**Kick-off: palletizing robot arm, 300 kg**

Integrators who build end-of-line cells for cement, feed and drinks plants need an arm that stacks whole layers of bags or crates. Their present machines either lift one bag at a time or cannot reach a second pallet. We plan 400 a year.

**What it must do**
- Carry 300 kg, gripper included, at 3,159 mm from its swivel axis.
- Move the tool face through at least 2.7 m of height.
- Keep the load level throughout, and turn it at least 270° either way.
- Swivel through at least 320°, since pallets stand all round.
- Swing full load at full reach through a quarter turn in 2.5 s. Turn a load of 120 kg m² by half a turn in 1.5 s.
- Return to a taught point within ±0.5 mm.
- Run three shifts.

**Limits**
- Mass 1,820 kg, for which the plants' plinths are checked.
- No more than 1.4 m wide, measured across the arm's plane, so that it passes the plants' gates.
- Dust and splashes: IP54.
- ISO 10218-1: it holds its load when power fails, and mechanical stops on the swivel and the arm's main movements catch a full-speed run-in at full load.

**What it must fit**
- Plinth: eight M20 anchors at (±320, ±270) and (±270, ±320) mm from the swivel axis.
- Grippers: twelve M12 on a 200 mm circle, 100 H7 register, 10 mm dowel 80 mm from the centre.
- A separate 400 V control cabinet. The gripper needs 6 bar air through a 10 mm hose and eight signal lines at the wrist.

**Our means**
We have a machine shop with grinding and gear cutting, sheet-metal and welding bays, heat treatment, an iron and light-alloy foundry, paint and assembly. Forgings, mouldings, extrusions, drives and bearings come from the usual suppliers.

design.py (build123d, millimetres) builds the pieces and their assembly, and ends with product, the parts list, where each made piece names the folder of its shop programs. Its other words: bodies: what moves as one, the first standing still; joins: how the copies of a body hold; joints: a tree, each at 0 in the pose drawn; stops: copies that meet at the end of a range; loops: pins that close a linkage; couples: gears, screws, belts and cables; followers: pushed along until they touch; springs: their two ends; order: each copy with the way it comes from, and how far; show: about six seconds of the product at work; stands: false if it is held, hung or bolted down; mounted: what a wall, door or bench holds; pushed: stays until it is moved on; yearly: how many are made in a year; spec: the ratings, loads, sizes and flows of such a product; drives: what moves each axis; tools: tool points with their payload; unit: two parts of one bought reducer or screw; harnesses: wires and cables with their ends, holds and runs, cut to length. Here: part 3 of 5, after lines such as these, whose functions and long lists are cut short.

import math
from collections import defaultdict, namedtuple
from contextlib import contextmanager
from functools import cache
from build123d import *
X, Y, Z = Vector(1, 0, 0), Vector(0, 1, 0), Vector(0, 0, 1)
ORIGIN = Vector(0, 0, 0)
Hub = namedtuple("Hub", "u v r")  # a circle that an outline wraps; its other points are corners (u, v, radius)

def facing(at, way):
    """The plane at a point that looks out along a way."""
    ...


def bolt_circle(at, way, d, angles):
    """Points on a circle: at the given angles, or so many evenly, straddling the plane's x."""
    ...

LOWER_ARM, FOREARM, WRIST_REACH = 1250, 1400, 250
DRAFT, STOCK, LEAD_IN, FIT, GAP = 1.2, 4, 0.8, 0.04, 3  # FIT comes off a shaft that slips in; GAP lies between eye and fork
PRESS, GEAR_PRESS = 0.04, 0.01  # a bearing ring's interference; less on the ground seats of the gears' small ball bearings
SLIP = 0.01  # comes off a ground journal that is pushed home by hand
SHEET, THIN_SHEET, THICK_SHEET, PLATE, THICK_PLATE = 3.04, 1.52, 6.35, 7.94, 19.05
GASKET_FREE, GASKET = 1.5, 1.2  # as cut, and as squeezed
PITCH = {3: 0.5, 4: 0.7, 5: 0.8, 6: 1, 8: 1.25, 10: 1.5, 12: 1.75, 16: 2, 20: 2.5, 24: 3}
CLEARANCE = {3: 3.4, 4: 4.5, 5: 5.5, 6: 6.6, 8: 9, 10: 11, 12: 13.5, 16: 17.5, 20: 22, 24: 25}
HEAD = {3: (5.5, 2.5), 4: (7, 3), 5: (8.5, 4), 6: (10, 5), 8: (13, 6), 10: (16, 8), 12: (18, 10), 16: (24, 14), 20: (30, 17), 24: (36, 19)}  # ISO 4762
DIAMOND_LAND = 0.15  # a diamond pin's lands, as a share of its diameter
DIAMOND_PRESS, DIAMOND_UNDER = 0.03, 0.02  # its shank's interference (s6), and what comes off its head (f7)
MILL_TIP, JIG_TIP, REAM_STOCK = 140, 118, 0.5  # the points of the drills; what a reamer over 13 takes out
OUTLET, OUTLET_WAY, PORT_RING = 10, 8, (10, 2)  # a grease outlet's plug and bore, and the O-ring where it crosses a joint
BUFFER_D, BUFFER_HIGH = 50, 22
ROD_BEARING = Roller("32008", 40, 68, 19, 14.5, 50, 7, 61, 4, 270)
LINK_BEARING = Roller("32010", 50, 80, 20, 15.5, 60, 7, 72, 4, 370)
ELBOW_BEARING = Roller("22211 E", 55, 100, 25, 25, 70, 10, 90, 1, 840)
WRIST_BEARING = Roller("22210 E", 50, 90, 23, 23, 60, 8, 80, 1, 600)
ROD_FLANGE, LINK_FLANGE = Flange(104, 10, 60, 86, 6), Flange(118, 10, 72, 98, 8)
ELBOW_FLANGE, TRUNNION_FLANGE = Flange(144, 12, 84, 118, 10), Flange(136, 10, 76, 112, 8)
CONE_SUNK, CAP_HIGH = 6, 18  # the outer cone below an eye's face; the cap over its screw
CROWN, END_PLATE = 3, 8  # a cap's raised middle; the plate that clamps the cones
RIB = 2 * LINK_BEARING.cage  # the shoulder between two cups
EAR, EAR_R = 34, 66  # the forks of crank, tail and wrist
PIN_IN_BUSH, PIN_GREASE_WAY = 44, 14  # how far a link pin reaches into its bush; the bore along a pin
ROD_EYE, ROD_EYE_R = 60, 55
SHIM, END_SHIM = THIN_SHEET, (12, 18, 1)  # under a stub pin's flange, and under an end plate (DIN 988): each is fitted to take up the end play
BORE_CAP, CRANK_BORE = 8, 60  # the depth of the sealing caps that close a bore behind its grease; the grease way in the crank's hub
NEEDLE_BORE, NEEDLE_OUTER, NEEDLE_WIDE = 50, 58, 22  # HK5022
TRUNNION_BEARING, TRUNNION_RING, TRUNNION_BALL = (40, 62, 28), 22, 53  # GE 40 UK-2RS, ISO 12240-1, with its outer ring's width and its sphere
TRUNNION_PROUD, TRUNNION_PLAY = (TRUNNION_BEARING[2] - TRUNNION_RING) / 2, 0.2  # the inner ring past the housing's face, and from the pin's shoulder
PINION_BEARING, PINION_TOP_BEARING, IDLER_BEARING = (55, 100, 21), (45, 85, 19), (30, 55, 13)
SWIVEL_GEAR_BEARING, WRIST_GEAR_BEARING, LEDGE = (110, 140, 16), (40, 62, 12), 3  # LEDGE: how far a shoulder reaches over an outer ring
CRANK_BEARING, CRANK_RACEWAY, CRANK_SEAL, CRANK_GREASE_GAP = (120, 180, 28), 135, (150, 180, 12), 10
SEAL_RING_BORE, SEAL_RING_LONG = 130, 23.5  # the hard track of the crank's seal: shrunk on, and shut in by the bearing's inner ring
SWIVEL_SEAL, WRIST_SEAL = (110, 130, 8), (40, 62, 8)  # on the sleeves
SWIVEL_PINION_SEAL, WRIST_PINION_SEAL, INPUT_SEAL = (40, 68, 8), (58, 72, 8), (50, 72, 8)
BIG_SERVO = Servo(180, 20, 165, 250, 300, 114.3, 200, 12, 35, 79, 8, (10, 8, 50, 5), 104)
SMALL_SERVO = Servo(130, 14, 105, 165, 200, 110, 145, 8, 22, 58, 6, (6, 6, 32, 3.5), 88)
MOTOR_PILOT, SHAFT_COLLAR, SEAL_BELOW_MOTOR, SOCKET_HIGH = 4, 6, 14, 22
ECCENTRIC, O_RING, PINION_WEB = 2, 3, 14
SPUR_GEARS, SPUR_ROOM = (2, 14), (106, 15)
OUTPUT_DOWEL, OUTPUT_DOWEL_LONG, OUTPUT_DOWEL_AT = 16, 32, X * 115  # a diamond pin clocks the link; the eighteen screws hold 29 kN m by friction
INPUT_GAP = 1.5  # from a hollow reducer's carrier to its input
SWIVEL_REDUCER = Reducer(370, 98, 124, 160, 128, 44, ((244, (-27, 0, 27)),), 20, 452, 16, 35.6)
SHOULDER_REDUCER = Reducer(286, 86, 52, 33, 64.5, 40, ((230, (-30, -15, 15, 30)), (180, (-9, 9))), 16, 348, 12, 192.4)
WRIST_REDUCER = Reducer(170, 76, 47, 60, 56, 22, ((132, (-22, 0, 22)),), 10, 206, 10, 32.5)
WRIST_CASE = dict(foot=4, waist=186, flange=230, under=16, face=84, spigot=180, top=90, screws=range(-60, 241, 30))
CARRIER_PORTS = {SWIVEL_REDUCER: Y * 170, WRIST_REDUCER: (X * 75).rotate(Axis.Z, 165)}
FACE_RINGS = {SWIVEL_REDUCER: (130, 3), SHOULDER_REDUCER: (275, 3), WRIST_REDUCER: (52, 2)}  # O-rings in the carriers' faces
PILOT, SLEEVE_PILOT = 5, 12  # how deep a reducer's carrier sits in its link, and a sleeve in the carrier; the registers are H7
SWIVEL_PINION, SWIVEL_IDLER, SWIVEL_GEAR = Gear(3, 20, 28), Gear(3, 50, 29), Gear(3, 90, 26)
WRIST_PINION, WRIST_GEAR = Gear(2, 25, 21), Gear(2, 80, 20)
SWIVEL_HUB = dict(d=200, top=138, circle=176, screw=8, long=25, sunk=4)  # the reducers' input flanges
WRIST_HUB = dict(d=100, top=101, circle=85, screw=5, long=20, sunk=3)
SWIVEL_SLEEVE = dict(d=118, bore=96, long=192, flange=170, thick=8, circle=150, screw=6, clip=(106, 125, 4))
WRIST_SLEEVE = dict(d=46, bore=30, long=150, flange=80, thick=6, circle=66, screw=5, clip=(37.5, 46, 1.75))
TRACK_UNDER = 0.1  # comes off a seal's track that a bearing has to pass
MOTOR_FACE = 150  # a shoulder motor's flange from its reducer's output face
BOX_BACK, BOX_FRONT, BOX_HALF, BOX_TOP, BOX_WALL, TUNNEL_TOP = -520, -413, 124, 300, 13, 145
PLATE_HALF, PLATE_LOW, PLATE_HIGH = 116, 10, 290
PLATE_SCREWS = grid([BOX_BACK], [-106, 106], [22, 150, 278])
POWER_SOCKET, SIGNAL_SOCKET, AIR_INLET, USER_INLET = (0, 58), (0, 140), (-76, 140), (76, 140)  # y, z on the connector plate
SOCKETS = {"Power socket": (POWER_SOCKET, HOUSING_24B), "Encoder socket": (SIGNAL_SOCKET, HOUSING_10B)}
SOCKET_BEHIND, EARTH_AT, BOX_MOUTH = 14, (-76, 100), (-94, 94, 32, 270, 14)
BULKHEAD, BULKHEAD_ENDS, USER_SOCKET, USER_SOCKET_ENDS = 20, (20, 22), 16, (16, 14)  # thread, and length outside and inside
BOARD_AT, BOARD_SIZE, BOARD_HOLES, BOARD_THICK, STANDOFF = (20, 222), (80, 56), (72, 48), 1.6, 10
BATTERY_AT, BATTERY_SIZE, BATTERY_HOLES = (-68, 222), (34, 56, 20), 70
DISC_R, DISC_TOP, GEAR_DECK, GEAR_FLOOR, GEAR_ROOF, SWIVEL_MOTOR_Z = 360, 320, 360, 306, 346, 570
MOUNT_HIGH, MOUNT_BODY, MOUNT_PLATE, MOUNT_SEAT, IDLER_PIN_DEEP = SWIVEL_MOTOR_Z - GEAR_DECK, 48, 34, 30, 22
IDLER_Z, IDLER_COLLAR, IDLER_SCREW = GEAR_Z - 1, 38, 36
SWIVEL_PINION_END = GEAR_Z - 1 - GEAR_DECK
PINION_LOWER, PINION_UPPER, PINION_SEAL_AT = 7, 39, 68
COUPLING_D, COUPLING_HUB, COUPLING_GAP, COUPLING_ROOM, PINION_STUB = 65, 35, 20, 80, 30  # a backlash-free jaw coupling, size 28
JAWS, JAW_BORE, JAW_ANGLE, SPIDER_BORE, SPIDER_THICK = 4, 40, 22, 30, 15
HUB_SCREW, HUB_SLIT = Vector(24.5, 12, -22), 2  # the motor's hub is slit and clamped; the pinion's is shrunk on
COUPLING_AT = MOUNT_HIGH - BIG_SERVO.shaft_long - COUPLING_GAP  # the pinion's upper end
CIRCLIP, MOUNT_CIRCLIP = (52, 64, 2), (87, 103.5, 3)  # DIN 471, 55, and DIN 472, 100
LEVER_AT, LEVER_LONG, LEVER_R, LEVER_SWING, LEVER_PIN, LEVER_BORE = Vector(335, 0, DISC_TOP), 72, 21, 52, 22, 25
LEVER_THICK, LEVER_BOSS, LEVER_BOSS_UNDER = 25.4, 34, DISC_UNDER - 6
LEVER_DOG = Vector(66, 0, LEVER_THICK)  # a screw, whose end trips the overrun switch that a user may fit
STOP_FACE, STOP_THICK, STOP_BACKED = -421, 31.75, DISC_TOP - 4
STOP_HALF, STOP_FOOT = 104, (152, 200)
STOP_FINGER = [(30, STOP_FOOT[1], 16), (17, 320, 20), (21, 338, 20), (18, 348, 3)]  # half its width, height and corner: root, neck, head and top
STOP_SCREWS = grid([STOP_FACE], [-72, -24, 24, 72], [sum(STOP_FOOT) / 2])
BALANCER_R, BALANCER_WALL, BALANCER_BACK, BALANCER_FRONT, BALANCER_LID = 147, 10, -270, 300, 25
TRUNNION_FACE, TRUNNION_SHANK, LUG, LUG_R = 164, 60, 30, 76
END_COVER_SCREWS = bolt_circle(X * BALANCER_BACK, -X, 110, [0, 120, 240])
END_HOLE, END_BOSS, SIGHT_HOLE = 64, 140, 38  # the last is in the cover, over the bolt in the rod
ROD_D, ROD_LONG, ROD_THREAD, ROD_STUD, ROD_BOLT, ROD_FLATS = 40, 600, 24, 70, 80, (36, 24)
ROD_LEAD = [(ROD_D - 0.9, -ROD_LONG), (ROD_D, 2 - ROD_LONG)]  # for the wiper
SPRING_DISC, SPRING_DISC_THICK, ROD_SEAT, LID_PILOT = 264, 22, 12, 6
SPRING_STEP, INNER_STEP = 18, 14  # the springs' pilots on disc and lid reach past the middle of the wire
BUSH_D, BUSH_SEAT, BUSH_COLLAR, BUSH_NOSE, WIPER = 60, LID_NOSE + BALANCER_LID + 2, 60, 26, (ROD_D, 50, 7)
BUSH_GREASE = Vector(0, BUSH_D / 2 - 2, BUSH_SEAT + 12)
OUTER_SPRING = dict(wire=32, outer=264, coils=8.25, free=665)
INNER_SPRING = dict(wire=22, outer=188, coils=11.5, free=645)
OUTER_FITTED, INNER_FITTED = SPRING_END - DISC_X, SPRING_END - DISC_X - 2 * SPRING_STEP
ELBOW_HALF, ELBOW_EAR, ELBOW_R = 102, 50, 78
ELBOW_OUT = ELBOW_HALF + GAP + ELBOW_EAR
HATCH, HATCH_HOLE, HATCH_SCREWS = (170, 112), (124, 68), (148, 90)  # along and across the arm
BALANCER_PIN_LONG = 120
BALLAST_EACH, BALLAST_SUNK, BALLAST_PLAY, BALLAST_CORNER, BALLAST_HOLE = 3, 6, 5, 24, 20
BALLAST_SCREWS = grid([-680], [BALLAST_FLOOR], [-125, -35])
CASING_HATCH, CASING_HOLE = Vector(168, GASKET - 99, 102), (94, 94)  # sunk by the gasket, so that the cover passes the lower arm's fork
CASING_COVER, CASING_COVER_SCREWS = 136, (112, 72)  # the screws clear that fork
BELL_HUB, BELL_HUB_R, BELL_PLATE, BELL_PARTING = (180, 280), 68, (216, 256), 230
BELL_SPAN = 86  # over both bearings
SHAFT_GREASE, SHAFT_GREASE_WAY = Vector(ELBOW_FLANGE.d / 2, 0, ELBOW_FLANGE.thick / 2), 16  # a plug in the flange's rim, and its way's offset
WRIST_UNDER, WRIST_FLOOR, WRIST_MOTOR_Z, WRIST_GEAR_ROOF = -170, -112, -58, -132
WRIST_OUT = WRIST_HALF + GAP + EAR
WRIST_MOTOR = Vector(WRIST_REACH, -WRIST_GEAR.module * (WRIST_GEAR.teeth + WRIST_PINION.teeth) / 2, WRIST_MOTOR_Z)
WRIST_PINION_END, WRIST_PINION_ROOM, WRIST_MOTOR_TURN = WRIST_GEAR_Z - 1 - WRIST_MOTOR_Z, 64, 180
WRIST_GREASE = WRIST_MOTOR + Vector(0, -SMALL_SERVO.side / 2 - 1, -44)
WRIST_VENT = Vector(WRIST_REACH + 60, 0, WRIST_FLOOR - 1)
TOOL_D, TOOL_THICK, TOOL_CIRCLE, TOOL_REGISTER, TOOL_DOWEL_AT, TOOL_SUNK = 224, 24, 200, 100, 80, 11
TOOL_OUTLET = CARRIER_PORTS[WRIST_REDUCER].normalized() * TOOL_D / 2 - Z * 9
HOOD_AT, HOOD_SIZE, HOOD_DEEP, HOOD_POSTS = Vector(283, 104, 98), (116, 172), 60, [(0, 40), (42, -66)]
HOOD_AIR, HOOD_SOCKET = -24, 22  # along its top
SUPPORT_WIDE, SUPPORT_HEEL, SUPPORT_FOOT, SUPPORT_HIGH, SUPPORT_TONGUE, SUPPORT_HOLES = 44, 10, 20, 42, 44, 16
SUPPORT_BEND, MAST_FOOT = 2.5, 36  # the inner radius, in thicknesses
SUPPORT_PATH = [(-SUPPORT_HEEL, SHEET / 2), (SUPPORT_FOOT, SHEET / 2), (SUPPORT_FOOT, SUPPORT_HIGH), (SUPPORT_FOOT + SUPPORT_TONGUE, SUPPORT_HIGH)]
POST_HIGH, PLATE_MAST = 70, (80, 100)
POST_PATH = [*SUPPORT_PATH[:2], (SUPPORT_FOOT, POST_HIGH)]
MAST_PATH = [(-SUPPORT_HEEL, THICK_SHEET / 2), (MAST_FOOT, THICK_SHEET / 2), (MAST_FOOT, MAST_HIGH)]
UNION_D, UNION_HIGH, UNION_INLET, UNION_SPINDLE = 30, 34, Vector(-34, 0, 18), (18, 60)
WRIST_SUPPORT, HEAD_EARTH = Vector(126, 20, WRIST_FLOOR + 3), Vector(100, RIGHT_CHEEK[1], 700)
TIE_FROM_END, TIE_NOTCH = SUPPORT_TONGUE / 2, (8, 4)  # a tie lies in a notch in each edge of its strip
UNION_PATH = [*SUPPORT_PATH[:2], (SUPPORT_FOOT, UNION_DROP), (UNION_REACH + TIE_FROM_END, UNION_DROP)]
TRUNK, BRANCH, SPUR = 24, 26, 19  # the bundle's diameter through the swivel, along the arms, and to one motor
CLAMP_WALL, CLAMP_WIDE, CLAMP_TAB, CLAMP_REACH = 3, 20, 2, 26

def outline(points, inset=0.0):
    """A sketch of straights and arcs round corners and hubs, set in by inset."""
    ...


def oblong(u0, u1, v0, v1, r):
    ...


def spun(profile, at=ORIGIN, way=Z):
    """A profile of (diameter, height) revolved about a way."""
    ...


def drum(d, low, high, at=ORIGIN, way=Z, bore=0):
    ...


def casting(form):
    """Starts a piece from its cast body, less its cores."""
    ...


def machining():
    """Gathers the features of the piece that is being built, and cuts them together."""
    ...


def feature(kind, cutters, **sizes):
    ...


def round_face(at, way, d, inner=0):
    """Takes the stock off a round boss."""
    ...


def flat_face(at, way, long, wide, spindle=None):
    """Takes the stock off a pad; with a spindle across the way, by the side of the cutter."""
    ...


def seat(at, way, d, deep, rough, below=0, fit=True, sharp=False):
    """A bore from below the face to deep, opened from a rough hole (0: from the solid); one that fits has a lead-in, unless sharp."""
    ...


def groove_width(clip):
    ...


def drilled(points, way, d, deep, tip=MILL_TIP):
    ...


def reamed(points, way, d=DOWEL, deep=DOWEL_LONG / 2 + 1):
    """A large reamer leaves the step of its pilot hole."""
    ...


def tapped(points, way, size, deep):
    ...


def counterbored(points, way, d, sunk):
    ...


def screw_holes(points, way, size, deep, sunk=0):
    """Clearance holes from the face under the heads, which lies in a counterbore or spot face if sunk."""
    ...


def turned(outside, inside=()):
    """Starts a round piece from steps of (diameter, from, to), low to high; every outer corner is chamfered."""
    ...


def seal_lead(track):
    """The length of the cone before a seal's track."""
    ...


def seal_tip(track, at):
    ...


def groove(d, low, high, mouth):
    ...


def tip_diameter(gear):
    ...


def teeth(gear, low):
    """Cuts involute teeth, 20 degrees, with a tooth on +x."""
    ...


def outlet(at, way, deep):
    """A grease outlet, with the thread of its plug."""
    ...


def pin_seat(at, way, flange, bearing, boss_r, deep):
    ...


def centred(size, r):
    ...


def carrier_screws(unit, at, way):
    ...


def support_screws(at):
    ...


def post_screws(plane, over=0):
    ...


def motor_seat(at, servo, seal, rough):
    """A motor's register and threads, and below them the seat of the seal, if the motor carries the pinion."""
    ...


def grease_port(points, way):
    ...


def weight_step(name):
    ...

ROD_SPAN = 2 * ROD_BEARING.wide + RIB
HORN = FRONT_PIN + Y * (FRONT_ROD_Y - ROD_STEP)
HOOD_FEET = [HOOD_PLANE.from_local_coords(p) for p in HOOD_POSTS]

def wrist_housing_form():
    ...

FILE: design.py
def make_wrist_housing():
    under = Vector(WRIST_REACH, 0, WRIST_UNDER)
    with BuildPart() as wrist, machining():
        casting(wrist_housing_form())
        round_face(under, -Z, WRIST_CASE["flange"] + 6, 172)
        seat(under, -Z, WRIST_CASE["spigot"], 7, 172)
        seat(Vector(WRIST_REACH, 0, WRIST_GEAR_ROOF), -Z, WRIST_SEAL[1], WRIST_SEAL[2] + 2, 52)
        tapped(bolt_circle(under, Z, WRIST_REDUCER.ring, WRIST_CASE["screws"]), -Z, WRIST_REDUCER.ring_screw, 26)
        flat_face(WRIST_MOTOR, Z, SMALL_SERVO.side + 10, SMALL_SERVO.side + 10)
        motor_seat(WRIST_MOTOR, SMALL_SERVO, WRIST_PINION_SEAL, WRIST_PINION_ROOM)
        round_face(WRIST_SUPPORT, Z, 50)
        tapped(support_screws(WRIST_SUPPORT), Z, 6, 14)
        for way in (-Y, Y):
            pin_seat(way * WRIST_OUT, way, LINK_FLANGE, WRIST_BEARING, EAR_R - 5, EAR)
        pin_seat(HORN - Y * ROD_EYE / 2, -Y, ROD_FLANGE, ROD_BEARING, ROD_EYE_R, ROD_EYE)
        counterbored(HOOD_FEET, -Y, 27, 3)
        tapped(HOOD_FEET, -Y, 6, 14)
        grease_port([WRIST_GREASE], -Y)
        drilled([WRIST_GREASE], -Y, 5, 38)
        grease_port([WRIST_VENT], Z)
        drilled([WRIST_VENT], Z, 5, WRIST_VENT.Z - WRIST_GEAR_ROOF + 1)
    return wrist.part


# ================================================================ turned pieces
def flange_steps(flange):
    return [(flange.d, 0, flange.thick), (flange.crown, flange.thick, flange.thick + CROWN)]


def flange_holes(flange):
    screw_holes(bolt_circle(Z * flange.thick, Z, flange.circle, 4), Z, flange.screw, flange.thick)


def pin_steps(bearing, ear, journal):
    """A journal that slides into the inner rings, and a shank that passes the ear and carries the seal."""
    shoulder = -(ear + GAP + bearing.seal + 1)
    return [(bearing.bore - SLIP, shoulder - journal, shoulder), (bearing.shank - FIT, shoulder, 0)]


def stub_pin(bearing, flange, ear):
    steps = pin_steps(bearing, ear + SHIM, bearing.wide)
    with BuildPart() as pin, machining():
        turned(steps + flange_steps(flange))
        drilled([Z * steps[0][1]], -Z, PIN_GREASE_WAY, -steps[0][1])  # grease way
        flange_holes(flange)
        tapped([Z * (flange.thick + CROWN)], Z, 6, flange.thick + 6)
    return pin.part


def make_link_pin():
    """It passes both cones and ends in the bush, so that it rests in both ears of its fork."""
    journal, shank = pin_steps(LINK_BEARING, EAR + SHIM, 2 * LINK_BEARING.wide + RIB)
    d, low, high = journal
    end = low - PIN_IN_BUSH
    with BuildPart() as pin, machining():
        turned([(LINK_BEARING.bore - FIT, end, low), journal, shank, *flange_steps(LINK_FLANGE)])
        drilled([Z * end], -Z, PIN_GREASE_WAY, -end)  # grease way
        drilled([Vector(d / 2, 0, (low + high) / 2)], X, 5, d / 2)  # its mouth between the cones
        flange_holes(LINK_FLANGE)
        tapped([Z * (LINK_FLANGE.thick + CROWN)], Z, 6, LINK_FLANGE.thick + 6)
    return pin.part


def make_link_bush():
    """It carries the link pin's end and sets the second cone; its plug lets the air out."""
    _, shank = pin_steps(LINK_BEARING, EAR + SHIM, 0)
    with BuildPart() as bush, machining():
        turned([shank, *flange_steps(LINK_FLANGE)], [(LINK_BEARING.bore, shank[1], 0)])
        flange_holes(LINK_FLANGE)
        tapped([Z * (LINK_FLANGE.thick + CROWN)], Z, 6, LINK_FLANGE.thick + 6)
    return bush.part


def make_wrist_pin():
    return stub_pin(WRIST_BEARING, LINK_FLANGE, EAR)


def make_elbow_pin():
    return stub_pin(ELBOW_BEARING, ELBOW_FLANGE, ELBOW_EAR)


def make_bell_crank_shaft():
    shoulder = BELL_HUB[0] - ELBOW_OUT + LINK_BEARING.seal + 1
    end, steps = shoulder + BELL_SPAN - END_SHIM[2], pin_steps(ELBOW_BEARING, ELBOW_EAR, ELBOW_BEARING.wide)
    with BuildPart() as shaft, machining():
        turned([*steps, (ELBOW_FLANGE.d, 0, ELBOW_FLANGE.thick), (LINK_BEARING.shank - FIT, ELBOW_FLANGE.thick, shoulder), (LINK_BEARING.bore - SLIP, shoulder, end)])
        flange_holes(ELBOW_FLANGE)
        tapped([Z * end], Z, 10, 22)
        drilled([Vector(SHAFT_GREASE_WAY, 0, steps[0][1])], -Z, PIN_GREASE_WAY, SHAFT_GREASE.Z + 4 - steps[0][1], JIG_TIP)  # to the left elbow bearing
        tapped([SHAFT_GREASE], X, 6, 10)
        drilled([SHAFT_GREASE], X, 5, SHAFT_GREASE.X - SHAFT_GREASE_WAY - 6)
    return shaft.part


def make_rod_pin():
    steps = pin_steps(ROD_BEARING, ROD_EYE, ROD_SPAN - END_SHIM[2])
    with BuildPart() as pin, machining():
        turned(steps + flange_steps(ROD_FLANGE))
        tapped([Z * steps[0][1]], -Z, 10, 22)
        flange_holes(ROD_FLANGE)
    return pin.part


def end_plate(bearing):
    with BuildPart() as plate, machining():
        turned([(bearing.bore + 9, 0, END_PLATE)])
        screw_holes([Z * END_PLATE], Z, 10, END_PLATE)
    return plate.part


def make_rod_end_plate():
    return end_plate(ROD_BEARING)


def make_bell_end_plate():
    return end_plate(LINK_BEARING)


def eye_cap(bearing, flange):
    with BuildPart() as cap, machining():
        turned([(bearing.outer - FIT, -4, 0), (flange.d, 0, flange.thick), (bearing.outer + 2, flange.thick, CAP_HIGH + CROWN)],
               [(bearing.outer - 12, -4, CAP_HIGH - 4)])
        flange_holes(flange)
        tapped([Z * (CAP_HIGH + CROWN)], Z, 6, 10)
    return cap.part


def make_rod_cap():
    return eye_cap(ROD_BEARING, ROD_FLANGE)


def make_bell_cap():
    return eye_cap(LINK_BEARING, LINK_FLANGE)


def make_trunnion_pin():
    """Screwed to the cradle's lug. It carries the inner ring of a spherical plain bearing, whose face takes the thrust of its shoulder."""
    ring = TRUNNION_PROUD - LUG - GAP
    shoulder, end = ring + TRUNNION_PLAY, ring - TRUNNION_BEARING[2]
    with BuildPart() as pin, machining():
        turned([(TRUNNION_BEARING[0] - SLIP, end, shoulder), (TRUNNION_SHANK - SLIP, shoulder, 0), *flange_steps(TRUNNION_FLANGE)])
        flange_holes(TRUNNION_FLANGE)
        tapped([Z * (TRUNNION_FLANGE.thick + CROWN)], Z, 10, 20)  # for a puller
    return pin.part


def make_balancer_pin():
    with BuildPart() as pin, machining():
        turned([(NEEDLE_BORE, -BALANCER_PIN_LONG, 0)])
        tapped([ORIGIN], Z, 10, 20)  # for a puller
    return pin.part


def make_lever_pin():
    neck, end = LEVER_THICK + 0.5, LEVER_BOSS_UNDER - DISC_TOP
    with BuildPart() as pin, machining():
        turned([(LEVER_PIN + PRESS, end, 0), (LEVER_BORE - 0.2, 0, neck), (2 * LEVER_R - 6, neck, neck + 5)])
        tapped([Z * end], -Z, 12, 21)
    return pin.part


def make_crank_seal_ring():
    track = CRANK_SEAL[0]
    with BuildPart() as ring, machining():
        turned([(track, 0, SEAL_RING_LONG - seal_lead(track)), seal_tip(track, SEAL_RING_LONG)], [(SEAL_RING_BORE, 0, SEAL_RING_LONG)])
    return ring.part


def make_balancer_rod():
    with BuildPart() as rod, machining():
        add(spun([(0, -ROD_LONG), *ROD_LEAD, (ROD_D, 0), (0, 0)]))
        for way in (-X, X):  # for a spanner
            flat_face(way * ROD_FLATS[0] / 2 - Z * ROD_FLATS[1] / 2, way, ROD_D, ROD_FLATS[1])
        tapped([ORIGIN], Z, ROD_THREAD, 42)
        tapped([Z * -ROD_LONG], -Z, ROD_THREAD, 48)
    return rod.part


def spring_bore(spring):
    return spring["outer"] - 2 * spring["wire"]


def make_spring_disc():
    with BuildPart() as disc, machining():
        turned([(SPRING_DISC, -SPRING_DISC_THICK, 0), (spring_bore(OUTER_SPRING) - 2, 0, SPRING_STEP),
                (spring_bore(INNER_SPRING) - 2, SPRING_STEP, SPRING_STEP + INNER_STEP)],
               [(26, -SPRING_DISC_THICK, ROD_SEAT), (ROD_D + FIT, ROD_SEAT, SPRING_STEP + INNER_STEP)])
    return disc.part


def make_guide_bush():
    end, bore = BUSH_SEAT + BUSH_NOSE, ROD_D + 0.1
    with BuildPart() as bush, machining():
        turned([(BUSH_D + 10, -BUSH_COLLAR, 0), (BUSH_D + 0.06, 0, BUSH_SEAT), (2 * BUSH_GREASE.Y, BUSH_SEAT, end)],
               [(bore, -BUSH_COLLAR, end - WIPER[2]), (WIPER[1], end - WIPER[2], end)])
        groove(ROD_D + 4, BUSH_GREASE.Z - 4, BUSH_GREASE.Z + 4, bore)
        tapped([BUSH_GREASE], Y, 6, 10)
    return bush.part


def coil_spring(spring, long):
    with BuildPart() as coil:
        add(drum(spring["outer"], 0, long, bore=spring_bore(spring)))
    return coil.part


def make_outer_spring():
    return coil_spring(OUTER_SPRING, OUTER_FITTED)


def make_inner_spring():
    return coil_spring(INNER_SPRING, INNER_FITTED)


def clip_groove(clip, low, shaft):
    groove(clip[0], low, low + groove_width(clip), shaft)


def sleeve(size, unit, flange, bearing):
    (bore, _, wide), shoulder, tip = bearing, flange["top"], size["long"]
    track = shoulder + wide + size["clip"][2] + 6
    with BuildPart() as tube, machining():
        turned([(size["flange"], -size["thick"], 0), (unit.bore - SLIP, 0, SLEEVE_PILOT), (size["d"], SLEEVE_PILOT, shoulder),
                (bore + GEAR_PRESS, shoulder, track), (bore - TRACK_UNDER, track, tip - seal_lead(bore)), seal_tip(bore, tip)],
               [(size["bore"], -size["thick"], tip)])
        clip_groove(size["clip"], shoulder + wide, bore)
        screw_holes(bolt_circle(Z * -size["thick"], -Z, size["circle"], 4), -Z, size["screw"], size["thick"])
    return tube.part


def make_swivel_sleeve():
    return sleeve(SWIVEL_SLEEVE, SWIVEL_REDUCER, SWIVEL_HUB, SWIVEL_GEAR_BEARING)


def make_wrist_sleeve():
    return sleeve(WRIST_SLEEVE, WRIST_REDUCER, WRIST_HUB, WRIST_GEAR_BEARING)


def keyway_top(servo):
    return servo.shaft / 2 + servo.key[1] - servo.key[3] + 0.3  # DIN 6885


def keyway(servo, low):
    slot = Solid.make_box(keyway_top(servo), servo.key[0], -low, Plane((0, -servo.key[0] / 2, low)))
    feature("keyway", [slot], wide=servo.key[0], top=keyway_top(servo), low=low, high=-SHAFT_COLLAR)


def pinion_teeth(gear, low, waist):
    """Teeth, and the hob's run-out up to the waist."""
    groove(gear.module * (gear.teeth - 3), low + gear.wide, waist, tip_diameter(gear))
    teeth(gear, low)


def make_swivel_pinion():
    """It runs in two bearings of its own, and the motor turns it through a coupling without keys or backlash."""
    track, stub, above = SWIVEL_PINION_SEAL[0], COUPLING_AT - COUPLING_HUB, PINION_UPPER + PINION_TOP_BEARING[2]
    with BuildPart() as wheel, machining():
        turned([(tip_diameter(SWIVEL_PINION), SWIVEL_PINION_END, PINION_LOWER), (PINION_BEARING[0] + GEAR_PRESS, PINION_LOWER, PINION_UPPER),
                (PINION_TOP_BEARING[0] + GEAR_PRESS, PINION_UPPER, above), (track, above, stub - seal_lead(track)), seal_tip(track, stub),
                (PINION_STUB + PRESS, stub, COUPLING_AT)])
        clip_groove(CIRCLIP, PINION_LOWER + PINION_BEARING[2], PINION_BEARING[0])
        pinion_teeth(SWIVEL_PINION, SWIVEL_PINION_END, PINION_LOWER - 4)
    return wheel.part


def make_wrist_pinion():
    servo, low, track = SMALL_SERVO, WRIST_PINION_END, WRIST_PINION_SEAL[0]
    floor, waist, under_head = -servo.shaft_long - 1, -servo.shaft_long - 3, -servo.shaft_long - PINION_WEB
    with BuildPart() as wheel, machining():
        turned([(tip_diameter(WRIST_PINION), low, waist + 1), (track, waist + 1 + seal_lead(track), -SHAFT_COLLAR)], [(servo.shaft + 2 * SLIP, floor, -SHAFT_COLLAR)])
        groove(2 * keyway_top(servo) + 1, floor + 2, floor + 8, servo.shaft)  # chip room under the keyway
        keyway(servo, floor + 5)
        pinion_teeth(WRIST_PINION, low, waist)
        drilled([Z * floor], Z, CLEARANCE[servo.end_screw], PINION_WEB)
        counterbored([Z * under_head], -Z, HEAD[servo.end_screw][0] + 2, under_head - low)
    return wheel.part


def centre_gear(gear, flange, bearing):
    """It hangs by its ledge on the bearing's outer ring, which the reducer's input flange shuts in from below."""
    ledge, sunk = flange["sunk"] + bearing[2], flange["screw"] + 1
    with BuildPart() as wheel, machining():
        turned([(tip_diameter(gear), 0, gear.wide)],
               [(flange["d"], 0, flange["sunk"]), (bearing[1] - GEAR_PRESS, flange["sunk"], ledge), (bearing[1] - 2 * LEDGE, ledge, gear.wide)])
        screw_holes(bolt_circle(Z * (gear.wide - sunk), Z, flange["circle"], 6), Z, flange["screw"], gear.wide - sunk - flange["sunk"], sunk)
        teeth(gear, 0)
    return wheel.part


def make_swivel_centre_gear():
    return centre_gear(SWIVEL_GEAR, SWIVEL_HUB, SWIVEL_GEAR_BEARING)


def make_wrist_centre_gear():
    return centre_gear(WRIST_GEAR, WRIST_HUB, WRIST_GEAR_BEARING)


def make_idler_gear():
    outer, wide, top = IDLER_BEARING[1] - GEAR_PRESS, IDLER_BEARING[2], SWIVEL_IDLER.wide
    with BuildPart() as wheel, machining():
        turned([(tip_diameter(SWIVEL_IDLER), 0, top)], [(outer, 0, wide), (IDLER_BEARING[1] - 6, wide, top - wide), (outer, top - wide, top)])
        teeth(SWIVEL_IDLER, 0)
    return wheel.part


def make_idler_pin():
    top = GEAR_DECK + IDLER_PIN_DEEP - IDLER_Z - 1
    with BuildPart() as pin, machining():
        turned([(IDLER_COLLAR, -4, 0), (IDLER_BEARING[0] - FIT / 2, 0, top)])
        tapped([Z * top], Z, 10, 22)
    return pin.part


def make_idler_spacer():
    high = GEAR_DECK - IDLER_Z - SWIVEL_IDLER.wide
    with BuildPart() as spacer, machining():
        turned([(IDLER_COLLAR, 0, high)], [(IDLER_BEARING[0] + 0.2, 0, high)])
    return spacer.part


def make_idler_middle_ring():
    """Carries the screw's pull from one inner ring to the other."""
    with BuildPart() as ring:
        with BuildSketch():
            Circle(IDLER_COLLAR / 2 + 1)
            Circle(IDLER_BEARING[0] / 2 + 0.2, mode=Mode.SUBTRACT)
        extrude(amount=SWIVEL_IDLER.wide - 2 * IDLER_BEARING[2])
    return ring.part


def make_tool_flange():
    under = Z * -TOOL_THICK
    with BuildPart() as flange, machining():
        turned([(TOOL_D, -TOOL_THICK, 3)], [(TOOL_REGISTER, -TOOL_THICK, 10 - TOOL_THICK),
                                            (WRIST_SLEEVE["flange"] + 4, 10 - TOOL_THICK, 0), (WRIST_REDUCER.carrier, 0, 3)])
        tapped(bolt_circle(under, -Z, TOOL_CIRCLE, range(0, 360, 30)), -Z, 12, 18)
        reamed([under + Y * TOOL_DOWEL_AT], -Z, deep=10)
        screw_holes(carrier_screws(WRIST_REDUCER, under + Z * TOOL_SUNK, Z), -Z, WRIST_REDUCER.screw, TOOL_THICK - TOOL_SUNK, TOOL_SUNK)
        port = CARRIER_PORTS[WRIST_REDUCER]
        drilled([port], Z, OUTLET_WAY - 1, -TOOL_OUTLET.Z)
        outlet(TOOL_OUTLET, port.normalized(), TOOL_D / 2 - port.length + 5)
    return flange.part


# ================================================================ sheet pieces
def flat_piece(points, thick, circles=(), windows=()):
    """A blank with round holes (u, v, d) and windows."""
    with BuildPart() as piece:
        with BuildSketch():
            add(outline(points))
            for u, v, d in circles:
                with Locations((u, v)):
                    Circle(d / 2, mode=Mode.SUBTRACT)
            for window in windows:
                add(outline(window), mode=Mode.SUBTRACT)
        extrude(amount=thick)
    return piece.part


def corner_holes(spans, d, at=(0, 0)):
    return [(at[0] + u * spans[0] / 2, at[1] + v * spans[1] / 2, d) for u in (-1, 1) for v in (-1, 1)]


def pin_shim(bearing, flange):
    screws = [(p.X, p.Y, CLEARANCE[flange.screw]) for p in bolt_circle(ORIGIN, Z, flange.circle, 4)]
    return flat_piece([Hub(0, 0, flange.d / 2)], SHIM, [(0, 0, bearing.shank + 1), *screws])


def make_link_shim():
    return pin_shim(LINK_BEARING, LINK_FLANGE)


def make_elbow_shim():
    return pin_shim(ELBOW_BEARING, ELBOW_FLANGE)


def lever_blank():
    return flat_piece([Hub(0, 0, LEVER_R), Hub(LEVER_LONG, 0, LEVER_R)], LEVER_THICK)


def make_stop_lever():
    with BuildPart() as lever, machining():
        add(lever_blank())
        drilled([Z * LEVER_THICK], Z, LEVER_BORE, LEVER_THICK + 1)
        screw_holes([LEVER_DOG], Z, 6, LEVER_THICK)
    return lever.part


def stop_blank():
    """The finger tapers, so that it yields along its length; its head is crowned, so that it does not lift the lever as it leans."""
    side = [(STOP_HALF, STOP_FOOT[0], 8), (STOP_HALF, STOP_FOOT[1], 8), *STOP_FINGER]
    return flat_piece([*side, *((-u, v, r) for u, v, r in side[::-1])], STOP_THICK)


def make_stop_block():
    with BuildPart() as block, machining():
        add(stop_blank())
        tapped([Vector(p.Y, p.Z) for p in STOP_SCREWS], -Z, 20, STOP_THICK + 6)
    return block.part


def ballast_plate(name):
    with BuildPart() as plate:
        with BuildSketch():
            add(outline(weight_step(name), BALLAST_PLAY))
            with Locations([(p.X, p.Z) for p in BALLAST_SCREWS]):
                Circle(BALLAST_HOLE / 2, mode=Mode.SUBTRACT)
        extrude(amount=THICK_PLATE)
    return plate.part


def make_ballast_plate_a():
    return ballast_plate("A")


def make_ballast_plate_b():
    return ballast_plate("B")


def make_ballast_plate_c():
    return ballast_plate("C")


def make_ballast_plate_d():
    return ballast_plate("D")


def make_arm_cover():
    return flat_piece(centred(HATCH, 14), SHEET, corner_holes(HATCH_SCREWS, CLEARANCE[6]))


def make_casing_cover():
    return flat_piece(centred((CASING_COVER,) * 2, 22), SHEET, corner_holes(CASING_COVER_SCREWS, CLEARANCE[6]))


def make_arm_gasket():
    return flat_piece(centred(HATCH, 14), GASKET_FREE, corner_holes(HATCH_SCREWS, CLEARANCE[6]), [centred(HATCH_HOLE, 16)])


def make_casing_gasket():
    return flat_piece(centred((CASING_COVER,) * 2, 22), GASKET_FREE, corner_holes(CASING_COVER_SCREWS, CLEARANCE[6]), [centred(CASING_HOLE, 24)])


END_COVER_PLANE = facing(X * BALANCER_BACK, -X)
PLATE_PLANE = Plane.YZ.offset(BOX_BACK - GASKET - PLATE)  # the connector plate's outer face
PLATE_MAST_PLANE = Plane((BOX_BACK - GASKET, *PLATE_MAST), x_dir=-Y, z_dir=X)


def make_balancer_cover():
    screws = [END_COVER_PLANE.to_local_coords(p) for p in END_COVER_SCREWS]
    return flat_piece([Hub(p.X, p.Y, 13) for p in screws], SHEET, [(0, 0, SIGHT_HOLE), *((p.X, p.Y, CLEARANCE[6]) for p in screws)])


def plate_threads():
    """The connector plate's tapped holes: y, z and size."""
    sockets = [hole for at, housing in SOCKETS.values() for hole in corner_holes(housing["screws"], 4, at)]
    battery = [(BATTERY_AT[0], BATTERY_AT[1] + side * BATTERY_HOLES / 2, 4) for side in (-1, 1)]
    mast = [(p.Y, p.Z, 6) for p in post_screws(PLATE_MAST_PLANE)]
    return dict(sockets=sockets, battery=battery, mast=mast, board=corner_holes(BOARD_HOLES, 3, BOARD_AT), earth=[(*EARTH_AT, 5)])


def connector_blank():
    circles = [(*AIR_INLET, BULKHEAD + 0.5), (*USER_INLET, USER_SOCKET + 0.5)]
    windows = [[(y + u, z + v, r) for u, v, r in centred(housing["cutout"], 3)] for (y, z), housing in SOCKETS.values()]
    return flat_piece(oblong(-PLATE_HALF, PLATE_HALF, PLATE_LOW, PLATE_HIGH, 10), PLATE, circles, windows)


def make_connector_plate():
    with BuildPart() as plate, machining():
        add(connector_blank())
        for group in plate_threads().values():
            tapped([Vector(y, z, PLATE) for y, z, _ in group], Z, group[0][2], PLATE + 2)
        screw_holes([Vector(p.Y, p.Z, PLATE) for p in PLATE_SCREWS], Z, 6, PLATE)
    return plate.part


def make_connector_gasket():
    circles = [(p.Y, p.Z, CLEARANCE[6]) for p in PLATE_SCREWS]
    return flat_piece(oblong(-PLATE_HALF, PLATE_HALF, PLATE_LOW, PLATE_HIGH, 10), GASKET_FREE, circles, [oblong(*BOX_MOUTH)])


def strip(path, thick, wide, bend=1):
    """A bent strip, wide along y, whose middle line runs through corners (x, z); bend is the inner radius in thicknesses."""
    with BuildPart() as piece:
        with BuildSketch(Plane.XZ):
            with BuildLine():
                FilletPolyline(*path, radius=(bend + 0.5) * thick)
            trace(line_width=thick)
        extrude(amount=wide / 2, both=True)
    return piece.part


def strip_end(clamped):
    """What is cut from a cable bracket where it holds the bundle: the hole for a clamp, or a tie's two notches."""
    with BuildSketch() as cut:
        if clamped:
            Circle(CLEARANCE[6] / 2)
        else:
            with GridLocations(1, SUPPORT_WIDE, 1, 2):
                Rectangle(TIE_NOTCH[0], 2 * TIE_NOTCH[1])
    return cut.sketch


def hold_plane(path):
    """The place near the end of a cable bracket's last leg, where it holds the bundle; x runs along the leg."""
    start, end = (Vector(x, 0, z) for x, z in path[-2:])
    along = (end - start).normalized()
    return Plane(end - along * TIE_FROM_END, x_dir=along, z_dir=X + Z - along)


def cable_bracket(path, thick=SHEET, clamped=False):
    with BuildPart() as bracket:
        add(strip(path, thick, SUPPORT_WIDE, SUPPORT_BEND))
        with Locations(*support_screws(ORIGIN)):
            Cylinder(CLEARANCE[6] / 2, 4 * thick, mode=Mode.SUBTRACT)
        extrude(hold_plane(path) * strip_end(clamped), amount=thick, both=True, mode=Mode.SUBTRACT)
    return bracket.part


def make_cable_support():
    return cable_bracket(SUPPORT_PATH)


def make_cable_mast():
    return cable_bracket(MAST_PATH, THICK_SHEET, clamped=True)


def make_union_bracket():
    return cable_bracket(UNION_PATH, clamped=True)


def make_cable_post():
    return cable_bracket(POST_PATH)


HOOD_FLAP = HOOD_SIZE[0] - 8  # the top flap, between the sides


def make_junction_box():
    half, top, mid, skirt = HOOD_SIZE[0] / 2, HOOD_SIZE[1] / 2, THIN_SHEET / 2, 2 - HOOD_DEEP
    with BuildPart() as box:
        add(Pos(0, -2) * strip([(-half, skirt), (-half, mid), (half, mid), (half, skirt)], THIN_SHEET, HOOD_SIZE[1] - 4))
        add(Rot(0, 0, 90) * strip([(top - 10, mid), (top, mid), (top, skirt)], THIN_SHEET, HOOD_FLAP))
        for x, d in ((HOOD_AIR, BULKHEAD), (HOOD_SOCKET, USER_SOCKET)):
            add(drum(d + 0.5, -5, 5, Vector(x, top, -HOOD_DEEP / 2), Y), mode=Mode.SUBTRACT)
        with Locations(*HOOD_POSTS):
            Cylinder(CLEARANCE[6] / 2, 4 * THIN_SHEET, mode=Mode.SUBTRACT)
    return box.part


def make_battery_board():
    return flat_piece(centred(BOARD_SIZE, 0), BOARD_THICK, corner_holes(BOARD_HOLES, 3.2))


# ================================================================ bought units
def blind_holes(threads):
    """Cuts a bought unit's tapped holes."""
    ends = [(t["d"], Vector(t["from"]), Vector(t["to"]) - Vector(t["from"])) for t in threads]
    add([drum(d, 0, run.length, at, run.normalized()) for d, at, run in ends], mode=Mode.SUBTRACT)


def threads(points, way, size, deep, male=False):
    return [{"male": male, "d": size, "pitch": PITCH[size], "from": tuple(p), "to": tuple(p - way * deep)} for p in points]


def lathed(profile):
    with BuildPart() as piece:
        add(spun(profile))
    return piece.part


def power_socket(servo):
    return Vector(0, -servo.side / 2 - SOCKET_HIGH, servo.body - 28)


def encoder_socket(servo):
    return Vector(0, -servo.cap / 2 - SOCKET_HIGH / 2, (servo.body + servo.long) / 2 - 2)


def servo_stator(servo):
    """Flange, stack and rear bell, with the power socket."""
    half, bore = servo.side / 2, servo.side * 0.55
    bolts = bolt_circle(ORIGIN, Z, servo.circle, 4)
    with BuildPart() as stator:
        with BuildSketch():
            RectangleRounded(servo.side, servo.side, 10)
        extrude(amount=servo.flange)
        for low, high, inset in ((servo.flange, servo.stack, 4), (servo.stack, servo.body, 0)):
            with BuildSketch(Plane.XY.offset(low)) as section:
                Rectangle(servo.side - 2 * inset, servo.side - 2 * inset)
                chamfer(section.vertices(), 0.17 * servo.side)
                with Locations(*bolts):
                    Circle(1.3 * servo.screw, mode=Mode.SUBTRACT)
                if inset:
                    with PolarLocations(half - inset, 4), GridLocations(1, 0.16 * servo.side, 1, 3):
                        Rectangle(6, 6, mode=Mode.SUBTRACT)
            extrude(amount=high - low)
        add(drum(servo.spigot - FIT, -MOTOR_PILOT, 0))
        socket = power_socket(servo)
        with Locations((0, -half - 3, socket.Z)):
            Box(44, 8, 44)
        add(drum(28, -SOCKET_HIGH, 0, socket, -Y))
        journal, room = servo.shaft + 10.1, servo.side * 0.75
        add(spun([(0, -9), (journal, -9), (journal, servo.flange), (bore, servo.flange), (bore, servo.stack), (journal, servo.stack),
                  (journal, servo.stack + 12), (room, servo.stack + 12), (room, servo.body), (0, servo.body)]), mode=Mode.SUBTRACT)
        add([drum(CLEARANCE[servo.screw], 0, servo.flange, p) for p in bolts], mode=Mode.SUBTRACT)
    return stator.part


def rotor_threads(servo):
    return threads([Z * -servo.shaft_long], -Z, servo.end_screw, 20)


def key_place(servo):
    return Plane((servo.shaft / 2 - servo.key[3], 0, -SHAFT_COLLAR - 6 - servo.key[2] / 2), x_dir=Z, z_dir=X).location


def parallel_key(servo, under=0):
    with BuildPart() as key:
        with BuildSketch():
            SlotOverall(servo.key[2], servo.key[0] - under)
        extrude(amount=servo.key[1])
    return key.part


def servo_rotor(servo):
    journal, magnets = servo.shaft + 10, servo.side * 0.55 - 2
    steps = [(servo.shaft, -servo.shaft_long, -SHAFT_COLLAR), (journal, -SHAFT_COLLAR, servo.flange + 0.2),
             (magnets, servo.flange + 0.2, servo.stack - 0.2), (journal, servo.stack - 0.2, servo.body - 12),
             (12, servo.body - 12, servo.body + 12), (50, servo.body + 12, servo.body + 14)]
    with BuildPart() as rotor, machining():
        turned(steps)
        blind_holes(rotor_threads(servo))
        add(key_place(servo) * parallel_key(servo, under=0.02), mode=Mode.SUBTRACT)  # P9
    return rotor.part


def servo_brake(servo):
    low, high, bore, d = servo.stack + 12, servo.body - 14, servo.shaft + 11, servo.side * 0.72
    return lathed([(bore, low), (d, low), (d, high - 14), (d - 24, high - 14), (d - 24, high - 6), (d, high - 6), (d, high), (bore, high)])


def servo_encoder(servo):
    """The end plate, with the encoder under its cap."""
    with BuildPart() as encoder:
        add(drum(servo.cap, servo.body, servo.long))
        fillet(encoder.edges().sort_by(Axis.Z)[-1], 9)
        add(drum(servo.side * 0.86, servo.body, servo.body + 6))
        add(drum(18, -SOCKET_HIGH, 0, encoder_socket(servo), -Y))
        add(drum(servo.cap - 30, servo.body, servo.body + 20), mode=Mode.SUBTRACT)
    return encoder.part


def crank_points(unit):
    return bolt_circle(ORIGIN, Z, 2 * unit.cranks, [60, 180, 300])


def disc_levels(unit):
    """Underside of each cycloid disc, and their thickness."""
    return (0.32 * unit.long, 0.51 * unit.long), 0.17 * unit.long


def pillars(unit, grow):
    """The carrier's three posts, which pass through the discs."""
    with BuildSketch() as sketch:
        for d, angles in unit.rows:
            for post in (120, 240, 360):
                SlotArc(Edge.make_circle(d / 2, start_angle=post + angles[0], end_angle=post + angles[-1]), 1.7 * unit.screw + 2 * grow)
    return sketch.sketch


def main_bearings(unit, play):
    """The carrier's flank, from low to high, with the ridges of its two angular-contact bearings."""
    d = unit.carrier - FIT + play
    return [(d + rise, at * unit.long + step) for at in (0.24, 0.85) for rise, step in ((0, -4), (7, 0), (0, 4))]


def face_rings(unit):
    """Place and size of the O-rings in a carrier's face: round its axis, and round its grease port."""
    middle = [(ORIGIN, FACE_RINGS[unit])]
    return [*middle, (CARRIER_PORTS[unit], PORT_RING)] if unit in CARRIER_PORTS else middle

def reducer_carrier(unit, tapped_holes):
    levels, thick = disc_levels(unit)
    d = unit.carrier - FIT
    with BuildPart() as carrier:
        add(spun([(unit.bore, 0), (d - 1, 0), (d, 0.5), *main_bearings(unit, 0), (d, unit.long), (unit.bore, unit.long)]))
        with BuildSketch(Plane.XY.offset(levels[0] - 0.2)):
            Circle(unit.carrier)
            add(pillars(unit, 0), mode=Mode.SUBTRACT)
        extrude(amount=levels[1] + thick - levels[0] + 0.4, mode=Mode.SUBTRACT)
        add([drum(unit.journal, 6, unit.long, p) for p in crank_points(unit)], mode=Mode.SUBTRACT)
        for at, (ring, cord) in face_rings(unit):
            add(drum(ring + 2 * cord, 0, 0.8 * cord, at, bore=ring - 0.8 * cord), mode=Mode.SUBTRACT)  # the O-ring lies against the outer wall
        if unit in CARRIER_PORTS:
            add(drum(OUTLET_WAY - 1, 0, levels[0], CARRIER_PORTS[unit]), mode=Mode.SUBTRACT)
        if unit == SHOULDER_REDUCER:
            add([drum(CLEARANCE[unit.screw], 0, unit.long, p) for p in carrier_screws(unit, ORIGIN, Z)], mode=Mode.SUBTRACT)
            add([drum(SPUR_ROOM[0], 0, SPUR_ROOM[1], p) for p in crank_points(unit)], mode=Mode.SUBTRACT)
            add(drum(OUTPUT_DOWEL + FIT, 0, OUTPUT_DOWEL_LONG / 2 + 1, OUTPUT_DOWEL_AT), mode=Mode.SUBTRACT)
        else:
            blind_holes(tapped_holes)
    return carrier.part


def reducer_disc(unit):  # its lobes are left off
    with BuildPart() as disc:
        with BuildSketch():
            Circle(unit.carrier / 2 - ECCENTRIC - 0.2)
            Circle(unit.bore / 2 + ECCENTRIC, mode=Mode.SUBTRACT)
            add(pillars(unit, ECCENTRIC + 0.5), mode=Mode.SUBTRACT)
            with Locations(*crank_points(unit)):
                Circle(unit.journal / 2 + 6, mode=Mode.SUBTRACT)
        extrude(amount=disc_levels(unit)[1])
    return disc.part


def reducer_crankshaft(unit):  # the spur gear's teeth are left off
    levels, thick = disc_levels(unit)
    gear, end = (SPUR_GEARS, unit.long - 2) if unit == SHOULDER_REDUCER else ((unit.long + 2, unit.long + 12), unit.long + 2)
    with BuildPart() as shaft:
        add(drum(unit.journal, 6, end))
        add([drum(unit.journal + 12, low, low + thick, X * side * ECCENTRIC) for low, side in zip(levels, (1, -1))])
        add(drum(2 * unit.cranks - unit.pinion - 1, *gear))
    return shaft.part


def o_ring_bore(case):
    return case["spigot"] - 5


def reducer_case(unit, case, tapped_holes):
    bore, waist, pilot, ring = unit.carrier + 0.06, case["waist"] - FIT, case["spigot"] - FIT, (case["face"] + case["top"]) / 2
    with BuildPart() as housing:
        add(spun([(bore, case["foot"]), (waist, case["foot"]), (waist, case["under"]), (case["flange"], case["under"]),
                  (case["flange"], case["face"]), (pilot, case["face"]), (pilot, case["top"]), (bore, case["top"]), *main_bearings(unit, 0.1)[::-1]]))
        add(drum(pilot + 1, ring - 1.9, ring + 1.9, bore=o_ring_bore(case)), mode=Mode.SUBTRACT)
        if tapped_holes:
            blind_holes(tapped_holes)
        else:
            add([drum(CLEARANCE[unit.ring_screw], case["under"], case["face"], p) for p in bolt_circle(ORIGIN, Z, unit.ring, case["screws"])], mode=Mode.SUBTRACT)
    return housing.part


def reducer_centre_shaft(unit, flange, bearing):
    """The hollow input of a reducer, with the flange for its centre gear and a recess under the bearing's inner ring."""
    low, top = unit.long + INPUT_GAP, flange["top"]
    under = top - round(1.75 * flange["screw"]) - 2
    with BuildPart() as shaft, machining():
        turned([(unit.pinion, low, under), (flange["d"] - FIT, under, top)], [(unit.bore + 2, low, top - INPUT_GAP), (bearing[1] - 2 * LEDGE, top - INPUT_GAP, top)])
        blind_holes(hub_threads(flange))
    return shaft.part


def hub_threads(flange):
    return threads(bolt_circle(Z * flange["top"], Z, flange["circle"], 6), Z, flange["screw"], round(1.75 * flange["screw"]) + 2)


def make_shoulder_input_gear():  # its teeth are left off
    servo, track = BIG_SERVO, INPUT_SEAL[0]
    floor, neck = -servo.shaft_long - 1, -servo.shaft_long - PINION_WEB
    with BuildPart() as gear, machining():
        turned([(SHOULDER_REDUCER.pinion, -MOTOR_FACE, neck), seal_tip(track, neck), (track, neck + seal_lead(track), -SHAFT_COLLAR)],
               [(CLEARANCE[servo.end_screw], -MOTOR_FACE, floor), (servo.shaft + 2 * SLIP, floor, -SHAFT_COLLAR)])
        keyway(servo, floor + 5)
    return gear.part


def jaws(count, play=0):
    """The claws of a coupling, the first on +x."""
    half = JAW_ANGLE / 2 + play
    with BuildSketch() as sketch:
        with PolarLocations(0, count):
            Polygon(*[(X * r).rotate(Axis.Z, a) for r, a in ((10, half), (10, -half), (COUPLING_D, -half), (COUPLING_D, half))], align=None)
        Circle(COUPLING_D / 2, mode=Mode.INTERSECT)
        Circle(JAW_BORE / 2, mode=Mode.SUBTRACT)
    return sketch.sketch


def coupling_hub(bore):
    with BuildPart() as half:
        add(drum(COUPLING_D, -COUPLING_HUB, 0, bore=bore))
        chamfer(half.edges().filter_by(GeomType.CIRCLE).group_by(Axis.Z)[0], LEAD_IN)
        extrude(jaws(JAWS), amount=(COUPLING_GAP + SPIDER_THICK) / 2, dir=Z)
    return half.part


HUB_THREADS = threads([Vector(HUB_SCREW.X, 0, HUB_SCREW.Z)], Y, 8, 26)


def make_motor_coupling_hub():
    with BuildPart() as half:
        add(Rot(0, 0, 180 / JAWS) * coupling_hub(BIG_SERVO.shaft))
        with Locations(X * COUPLING_D / 2):
            Box(COUPLING_D, HUB_SLIT, 2 * COUPLING_HUB, mode=Mode.SUBTRACT)
        add([drum(CLEARANCE[8], -HUB_SCREW.Y, 0, HUB_SCREW, Y), drum(HEAD[8][0] + 1, 0, COUPLING_D, HUB_SCREW, Y)], mode=Mode.SUBTRACT)
        blind_holes(HUB_THREADS)
    return half.part


def make_coupling_spider():
    with BuildPart() as spider:
        add(drum(COUPLING_D - 1, 0, SPIDER_THICK, bore=SPIDER_BORE))
        extrude(jaws(2 * JAWS, play=-0.1), amount=SPIDER_THICK, dir=Z, mode=Mode.SUBTRACT)  # its legs are squeezed between the claws
    return spider.part


def raceway(bearing, z):
    return bearing.outer - 12 + z / 2


def bearing_cup(bearing):
    """Its back lies on z = 0."""
    return lathed([(raceway(bearing, 0), 0), (bearing.outer - 2, 0), (bearing.outer, 1), (bearing.outer, bearing.cup), (raceway(bearing, bearing.cup), bearing.cup)])


def bearing_cone(bearing):  # its cage is left off
    """The inner ring with its rollers; its back lies at the bearing's width."""
    rib, wide = bearing.shank - 1, bearing.wide
    return lathed([(bearing.bore, 0.4), (bearing.bore + 6, 0.4), (raceway(bearing, 2) - 0.06, 2), (raceway(bearing, bearing.cup) - 0.06, bearing.cup),
                   (rib, wide - 2), (rib, wide), (bearing.bore + 2, wide), (bearing.bore, wide - 1)])


def ball_ring(size, outer):
    """A ring of a ball bearing; the balls are the inner ring's ridge."""
    bore, d, wide = size
    part = bore + 0.6 * (d - bore) + 0.06 * outer
    edge, relief = (d, d - 1.6) if outer else (bore, bore + 1.6)
    return lathed([(relief, 0), (part, 0), (part, 0.25 * wide), (part + 0.2 * (d - bore), 0.5 * wide), (part, 0.75 * wide), (part, wide),
                   (relief, wide), (edge, wide - 0.8), (edge, 0.8)])


def spherical_ring(bearing, outer):
    """A ring of a spherical roller bearing; the rollers are the inner ring's crown."""
    bore, d, wide, raceway = bearing.bore, bearing.outer, bearing.wide, bearing.outer / 2 - 4.5
    with BuildPart() as ring:
        add(drum(d, 0, wide, bore=bore) if outer else drum(d, 2, wide - 2, bore=bore))
        with Locations(Z * wide / 2):
            Sphere(raceway + 0.03 * outer, mode=Mode.SUBTRACT if outer else Mode.INTERSECT)
        if not outer:
            add(drum(bore + 12, 0, wide, bore=bore))
    return ring.part


def crank_ring(outer):
    """A ring of the cylindrical roller bearing; the rollers stay in the outer ring."""
    (bore, d, wide), track = CRANK_BEARING, CRANK_RACEWAY
    if outer:
        return lathed([(d - 21, 0), (d - 2, 0), (d, 1), (d, wide - 1), (d - 2, wide), (d - 21, wide), (d - 21, wide - 6), (track + 0.1, wide - 6), (track + 0.1, 6), (d - 21, 6)])
    return lathed([(bore, 0), (track - 2, 0), (track, 3), (track, wide - 3), (track - 2, wide), (bore, wide)])


def trunnion_ring(outer):
    """A ring of the spherical plain bearing, about its middle."""
    bore, d, wide = TRUNNION_BEARING
    half = (TRUNNION_RING if outer else wide) / 2
    with BuildPart() as ring:
        add(drum(d, -half, half, bore=bore))
        Sphere(TRUNNION_BALL / 2 + 0.03 * outer, mode=Mode.SUBTRACT if outer else Mode.INTERSECT)
    return ring.part


def make_needle_bearing():
    return lathed([(NEEDLE_BORE + FIT, 0), (NEEDLE_OUTER, 0), (NEEDLE_OUTER, NEEDLE_WIDE), (NEEDLE_BORE + FIT, NEEDLE_WIDE)])


def lip_seal(bore, d, wide):
    """DIN 3760: the air side lies on z = 0, the lip below it."""
    return lathed([(bore + 3, 0), (d, 0), (d, -wide), (d - 4, -wide), (d - 4, -2), (bore + 6, -2), (bore + 6, 0.5 - wide), (bore + 3, 0.5 - wide), (bore, -0.72 * wide)])


def bore_cap(d):
    """Its rim lies on z = 0, its back below."""
    return lathed([(0, -BORE_CAP), (d, -BORE_CAP), (d, 0), (d - 4, 0), (d - 4, 2 - BORE_CAP), (0, 2 - BORE_CAP)])


def o_ring(bore, cord):
    with BuildPart() as ring:
        Torus((bore + cord) / 2, cord / 2)
    return ring.part


def washer(bore, d, thick):
    return lathed([(bore, 0), (d, 0), (d, thick), (bore, thick)])


def circlip(bore, d, thick):  # its eyes are left off
    with BuildPart() as clip:
        add(washer(bore, d, thick))
        with Locations(X * d / 2):
            Box(d / 2, d / 5, 3 * thick, mode=Mode.SUBTRACT)
    return clip.part


def make_cable_clamp():
    """A rubber-lined P-clamp; its screw lies on z and the bundle along x."""
    with BuildPart() as clamp:
        with BuildSketch(Plane.YZ):
            Polygon((-10, 0), (CLAMP_REACH, 0), (CLAMP_REACH, CLAMP_TAB), (-10, CLAMP_TAB), align=None)
            with Locations((CLAMP_REACH, TRUNK / 2 + CLAMP_WALL)):
                Circle(TRUNK / 2 + CLAMP_WALL)
                Circle(TRUNK / 2, mode=Mode.SUBTRACT)
        extrude(amount=CLAMP_WIDE / 2, both=True)
        Hole(CLEARANCE[6] / 2)
    return clamp.part


def hexagon(flats, low, high, mode=Mode.ADD):
    with BuildSketch(Plane.XY.offset(low)) as section:
        RegularPolygon(flats / 2, 6, major_radius=False)
    extrude(section.sketch, amount=high - low, mode=mode)


def cap_screw(size, long):
    head, key = HEAD[size]
    with BuildPart() as screw:
        add(spun([(0, -long), (size - 1, -long), (size, 0.5 - long), (size, 0), (head, 0), (head, 0.9 * size), (head - 0.2 * size, size), (0, size)]))
        hexagon(key, 0.45 * size, size, Mode.SUBTRACT)
    return screw.part


def make_disc_bolt():
    with BuildPart() as bolt:
        add(drum(ROD_THREAD, -ROD_BOLT, 0))
        hexagon(36, 0, 15)
    return bolt.part


def plain_pin(d, low, high):
    return lathed([(0, low), (d - 1, low), (d, low + 0.5), (d, high - 0.5), (d - 1, high), (0, high)])


def diamond_pin(d, long):
    """Its head is relieved to two lands: it locates along y, and leaves room along x for the scatter of the holes' distance."""
    shank, head, land = d + DIAMOND_PRESS, d - DIAMOND_UNDER, DIAMOND_LAND * d / 2
    flank = [(land, -d / 2), (land + d / 2 * math.tan(math.radians(30)), 0), (land, d / 2)]
    with BuildPart() as pin:
        with BuildSketch(Plane.XY.offset(long / 2)):
            Polygon(*flank, *((-u, -v) for u, v in flank), align=None)
        extrude(amount=long / 2)
        add(plain_pin(head, 0, long), mode=Mode.INTERSECT)
        add(spun([(0, 0), (d - 1, 0), (shank, 0.5), (shank, long / 2), (0, long / 2)]))
    return pin.part


def screw_plug(size):
    with BuildPart() as plug:
        add(drum(size, -size, 0))
        hexagon(size / 2, -size / 2, 0, Mode.SUBTRACT)
    return plug.part


def make_grease_nipple():
    with BuildPart() as nipple:
        add(spun([(0, -5.5), (6, -5.5), (6, 3), (4.6, 4), (4.6, 6), (6.5, 8), (4.5, 10.5), (0, 10.5)]))
        hexagon(7, 0, 3)
    return nipple.part


def make_cover_plug():
    barb = [(SIGHT_HOLE - 1, -8), (SIGHT_HOLE + 0.8, -3.8), (SIGHT_HOLE + 0.8, -3.2), (SIGHT_HOLE - 0.2, -3.2), (SIGHT_HOLE - 0.2, 0)]
    return lathed([(0, 0), (SIGHT_HOLE - 3, 0), (SIGHT_HOLE - 3, -8), *barb, (SIGHT_HOLE + 8, 0), (SIGHT_HOLE + 5, 3), (0, 3)])


def make_buffer():
    return lathed([(0, -14), (10, -14), (10, 0), (BUFFER_D, 0), (BUFFER_D, 4), (BUFFER_D - 10, BUFFER_HIGH), (0, BUFFER_HIGH)])


def post_threads(size, high, stud):
    return threads([ORIGIN], Z, size, stud, male=True) + threads([Z * high], Z, size, 2 * size + 1)


def standoff(size, flats, high, stud):
    with BuildPart() as post:
        hexagon(flats, 0, high)
        add(drum(size, -stud, 0))
        blind_holes(post_threads(size, high, stud)[1:])
    return post.part


def base_socket(housing):
    """A rectangular panel housing with its locking lever and insert; the panel lies under z = 0."""
    long, wide = housing["cutout"]
    with BuildPart() as socket:
        add(flat_piece(centred((long + 27, wide + 8), 4), 4, corner_holes(housing["screws"], CLEARANCE[4])))
        with BuildSketch(Plane.XY.offset(4)):
            RectangleRounded(long + 7, wide + 7, 6)
            RectangleRounded(long, wide, 4, mode=Mode.SUBTRACT)
            RectangleRounded(long - 10, wide - 8, 2)
        extrude(amount=24)
        with BuildSketch():
            RectangleRounded(long - 2, wide - 2, 3)
        extrude(amount=-SOCKET_BEHIND)
        with Locations((0, 24, 22)):
            Box(long - 6, 6, 10)
    return socket.part


def lock_nut(thread, high=3):
    with BuildPart() as nut:
        hexagon(thread + 4, 0, high)
        Hole(thread / 2)
    return nut.part


def panel_fitting(thread, outside, inside):
    """A bulkhead fitting or socket, on a wall under z = 0."""
    with BuildPart() as fitting:
        add(drum(thread, -inside, outside))
        hexagon(thread + 4, 0, 6)
        add(drum(thread / 2, outside - 10, outside), mode=Mode.SUBTRACT)
    return fitting.part


UNION_THREADS = threads([ORIGIN], -Z, 6, 10)


def make_air_union_body():
    with BuildPart() as union:
        add(drum(UNION_D, 0, UNION_HIGH))
        add(drum(UNION_SPINDLE[0], UNION_INLET.X, 0, UNION_INLET, -X))
        add([drum(OUTLET_WAY, UNION_INLET.X, 0, UNION_INLET, -X), drum(UNION_SPINDLE[0] + FIT, UNION_INLET.Z, UNION_HIGH)], mode=Mode.SUBTRACT)
        blind_holes(UNION_THREADS)
    return union.part


def make_air_union_spindle():
    (d, top), low = UNION_SPINDLE, UNION_INLET.Z
    return lathed([(OUTLET_WAY, low), (d, low), (d, top), (OUTLET_WAY, top)])


def make_battery_pack():
    with BuildPart() as pack:
        add(flat_piece(centred((16, BATTERY_HOLES + 10), 4), 2, [(0, side * BATTERY_HOLES / 2, CLEARANCE[4]) for side in (-1, 1)]))
        add(flat_piece(centred(BATTERY_SIZE, 4), BATTERY_SIZE[2]))
    return pack.part
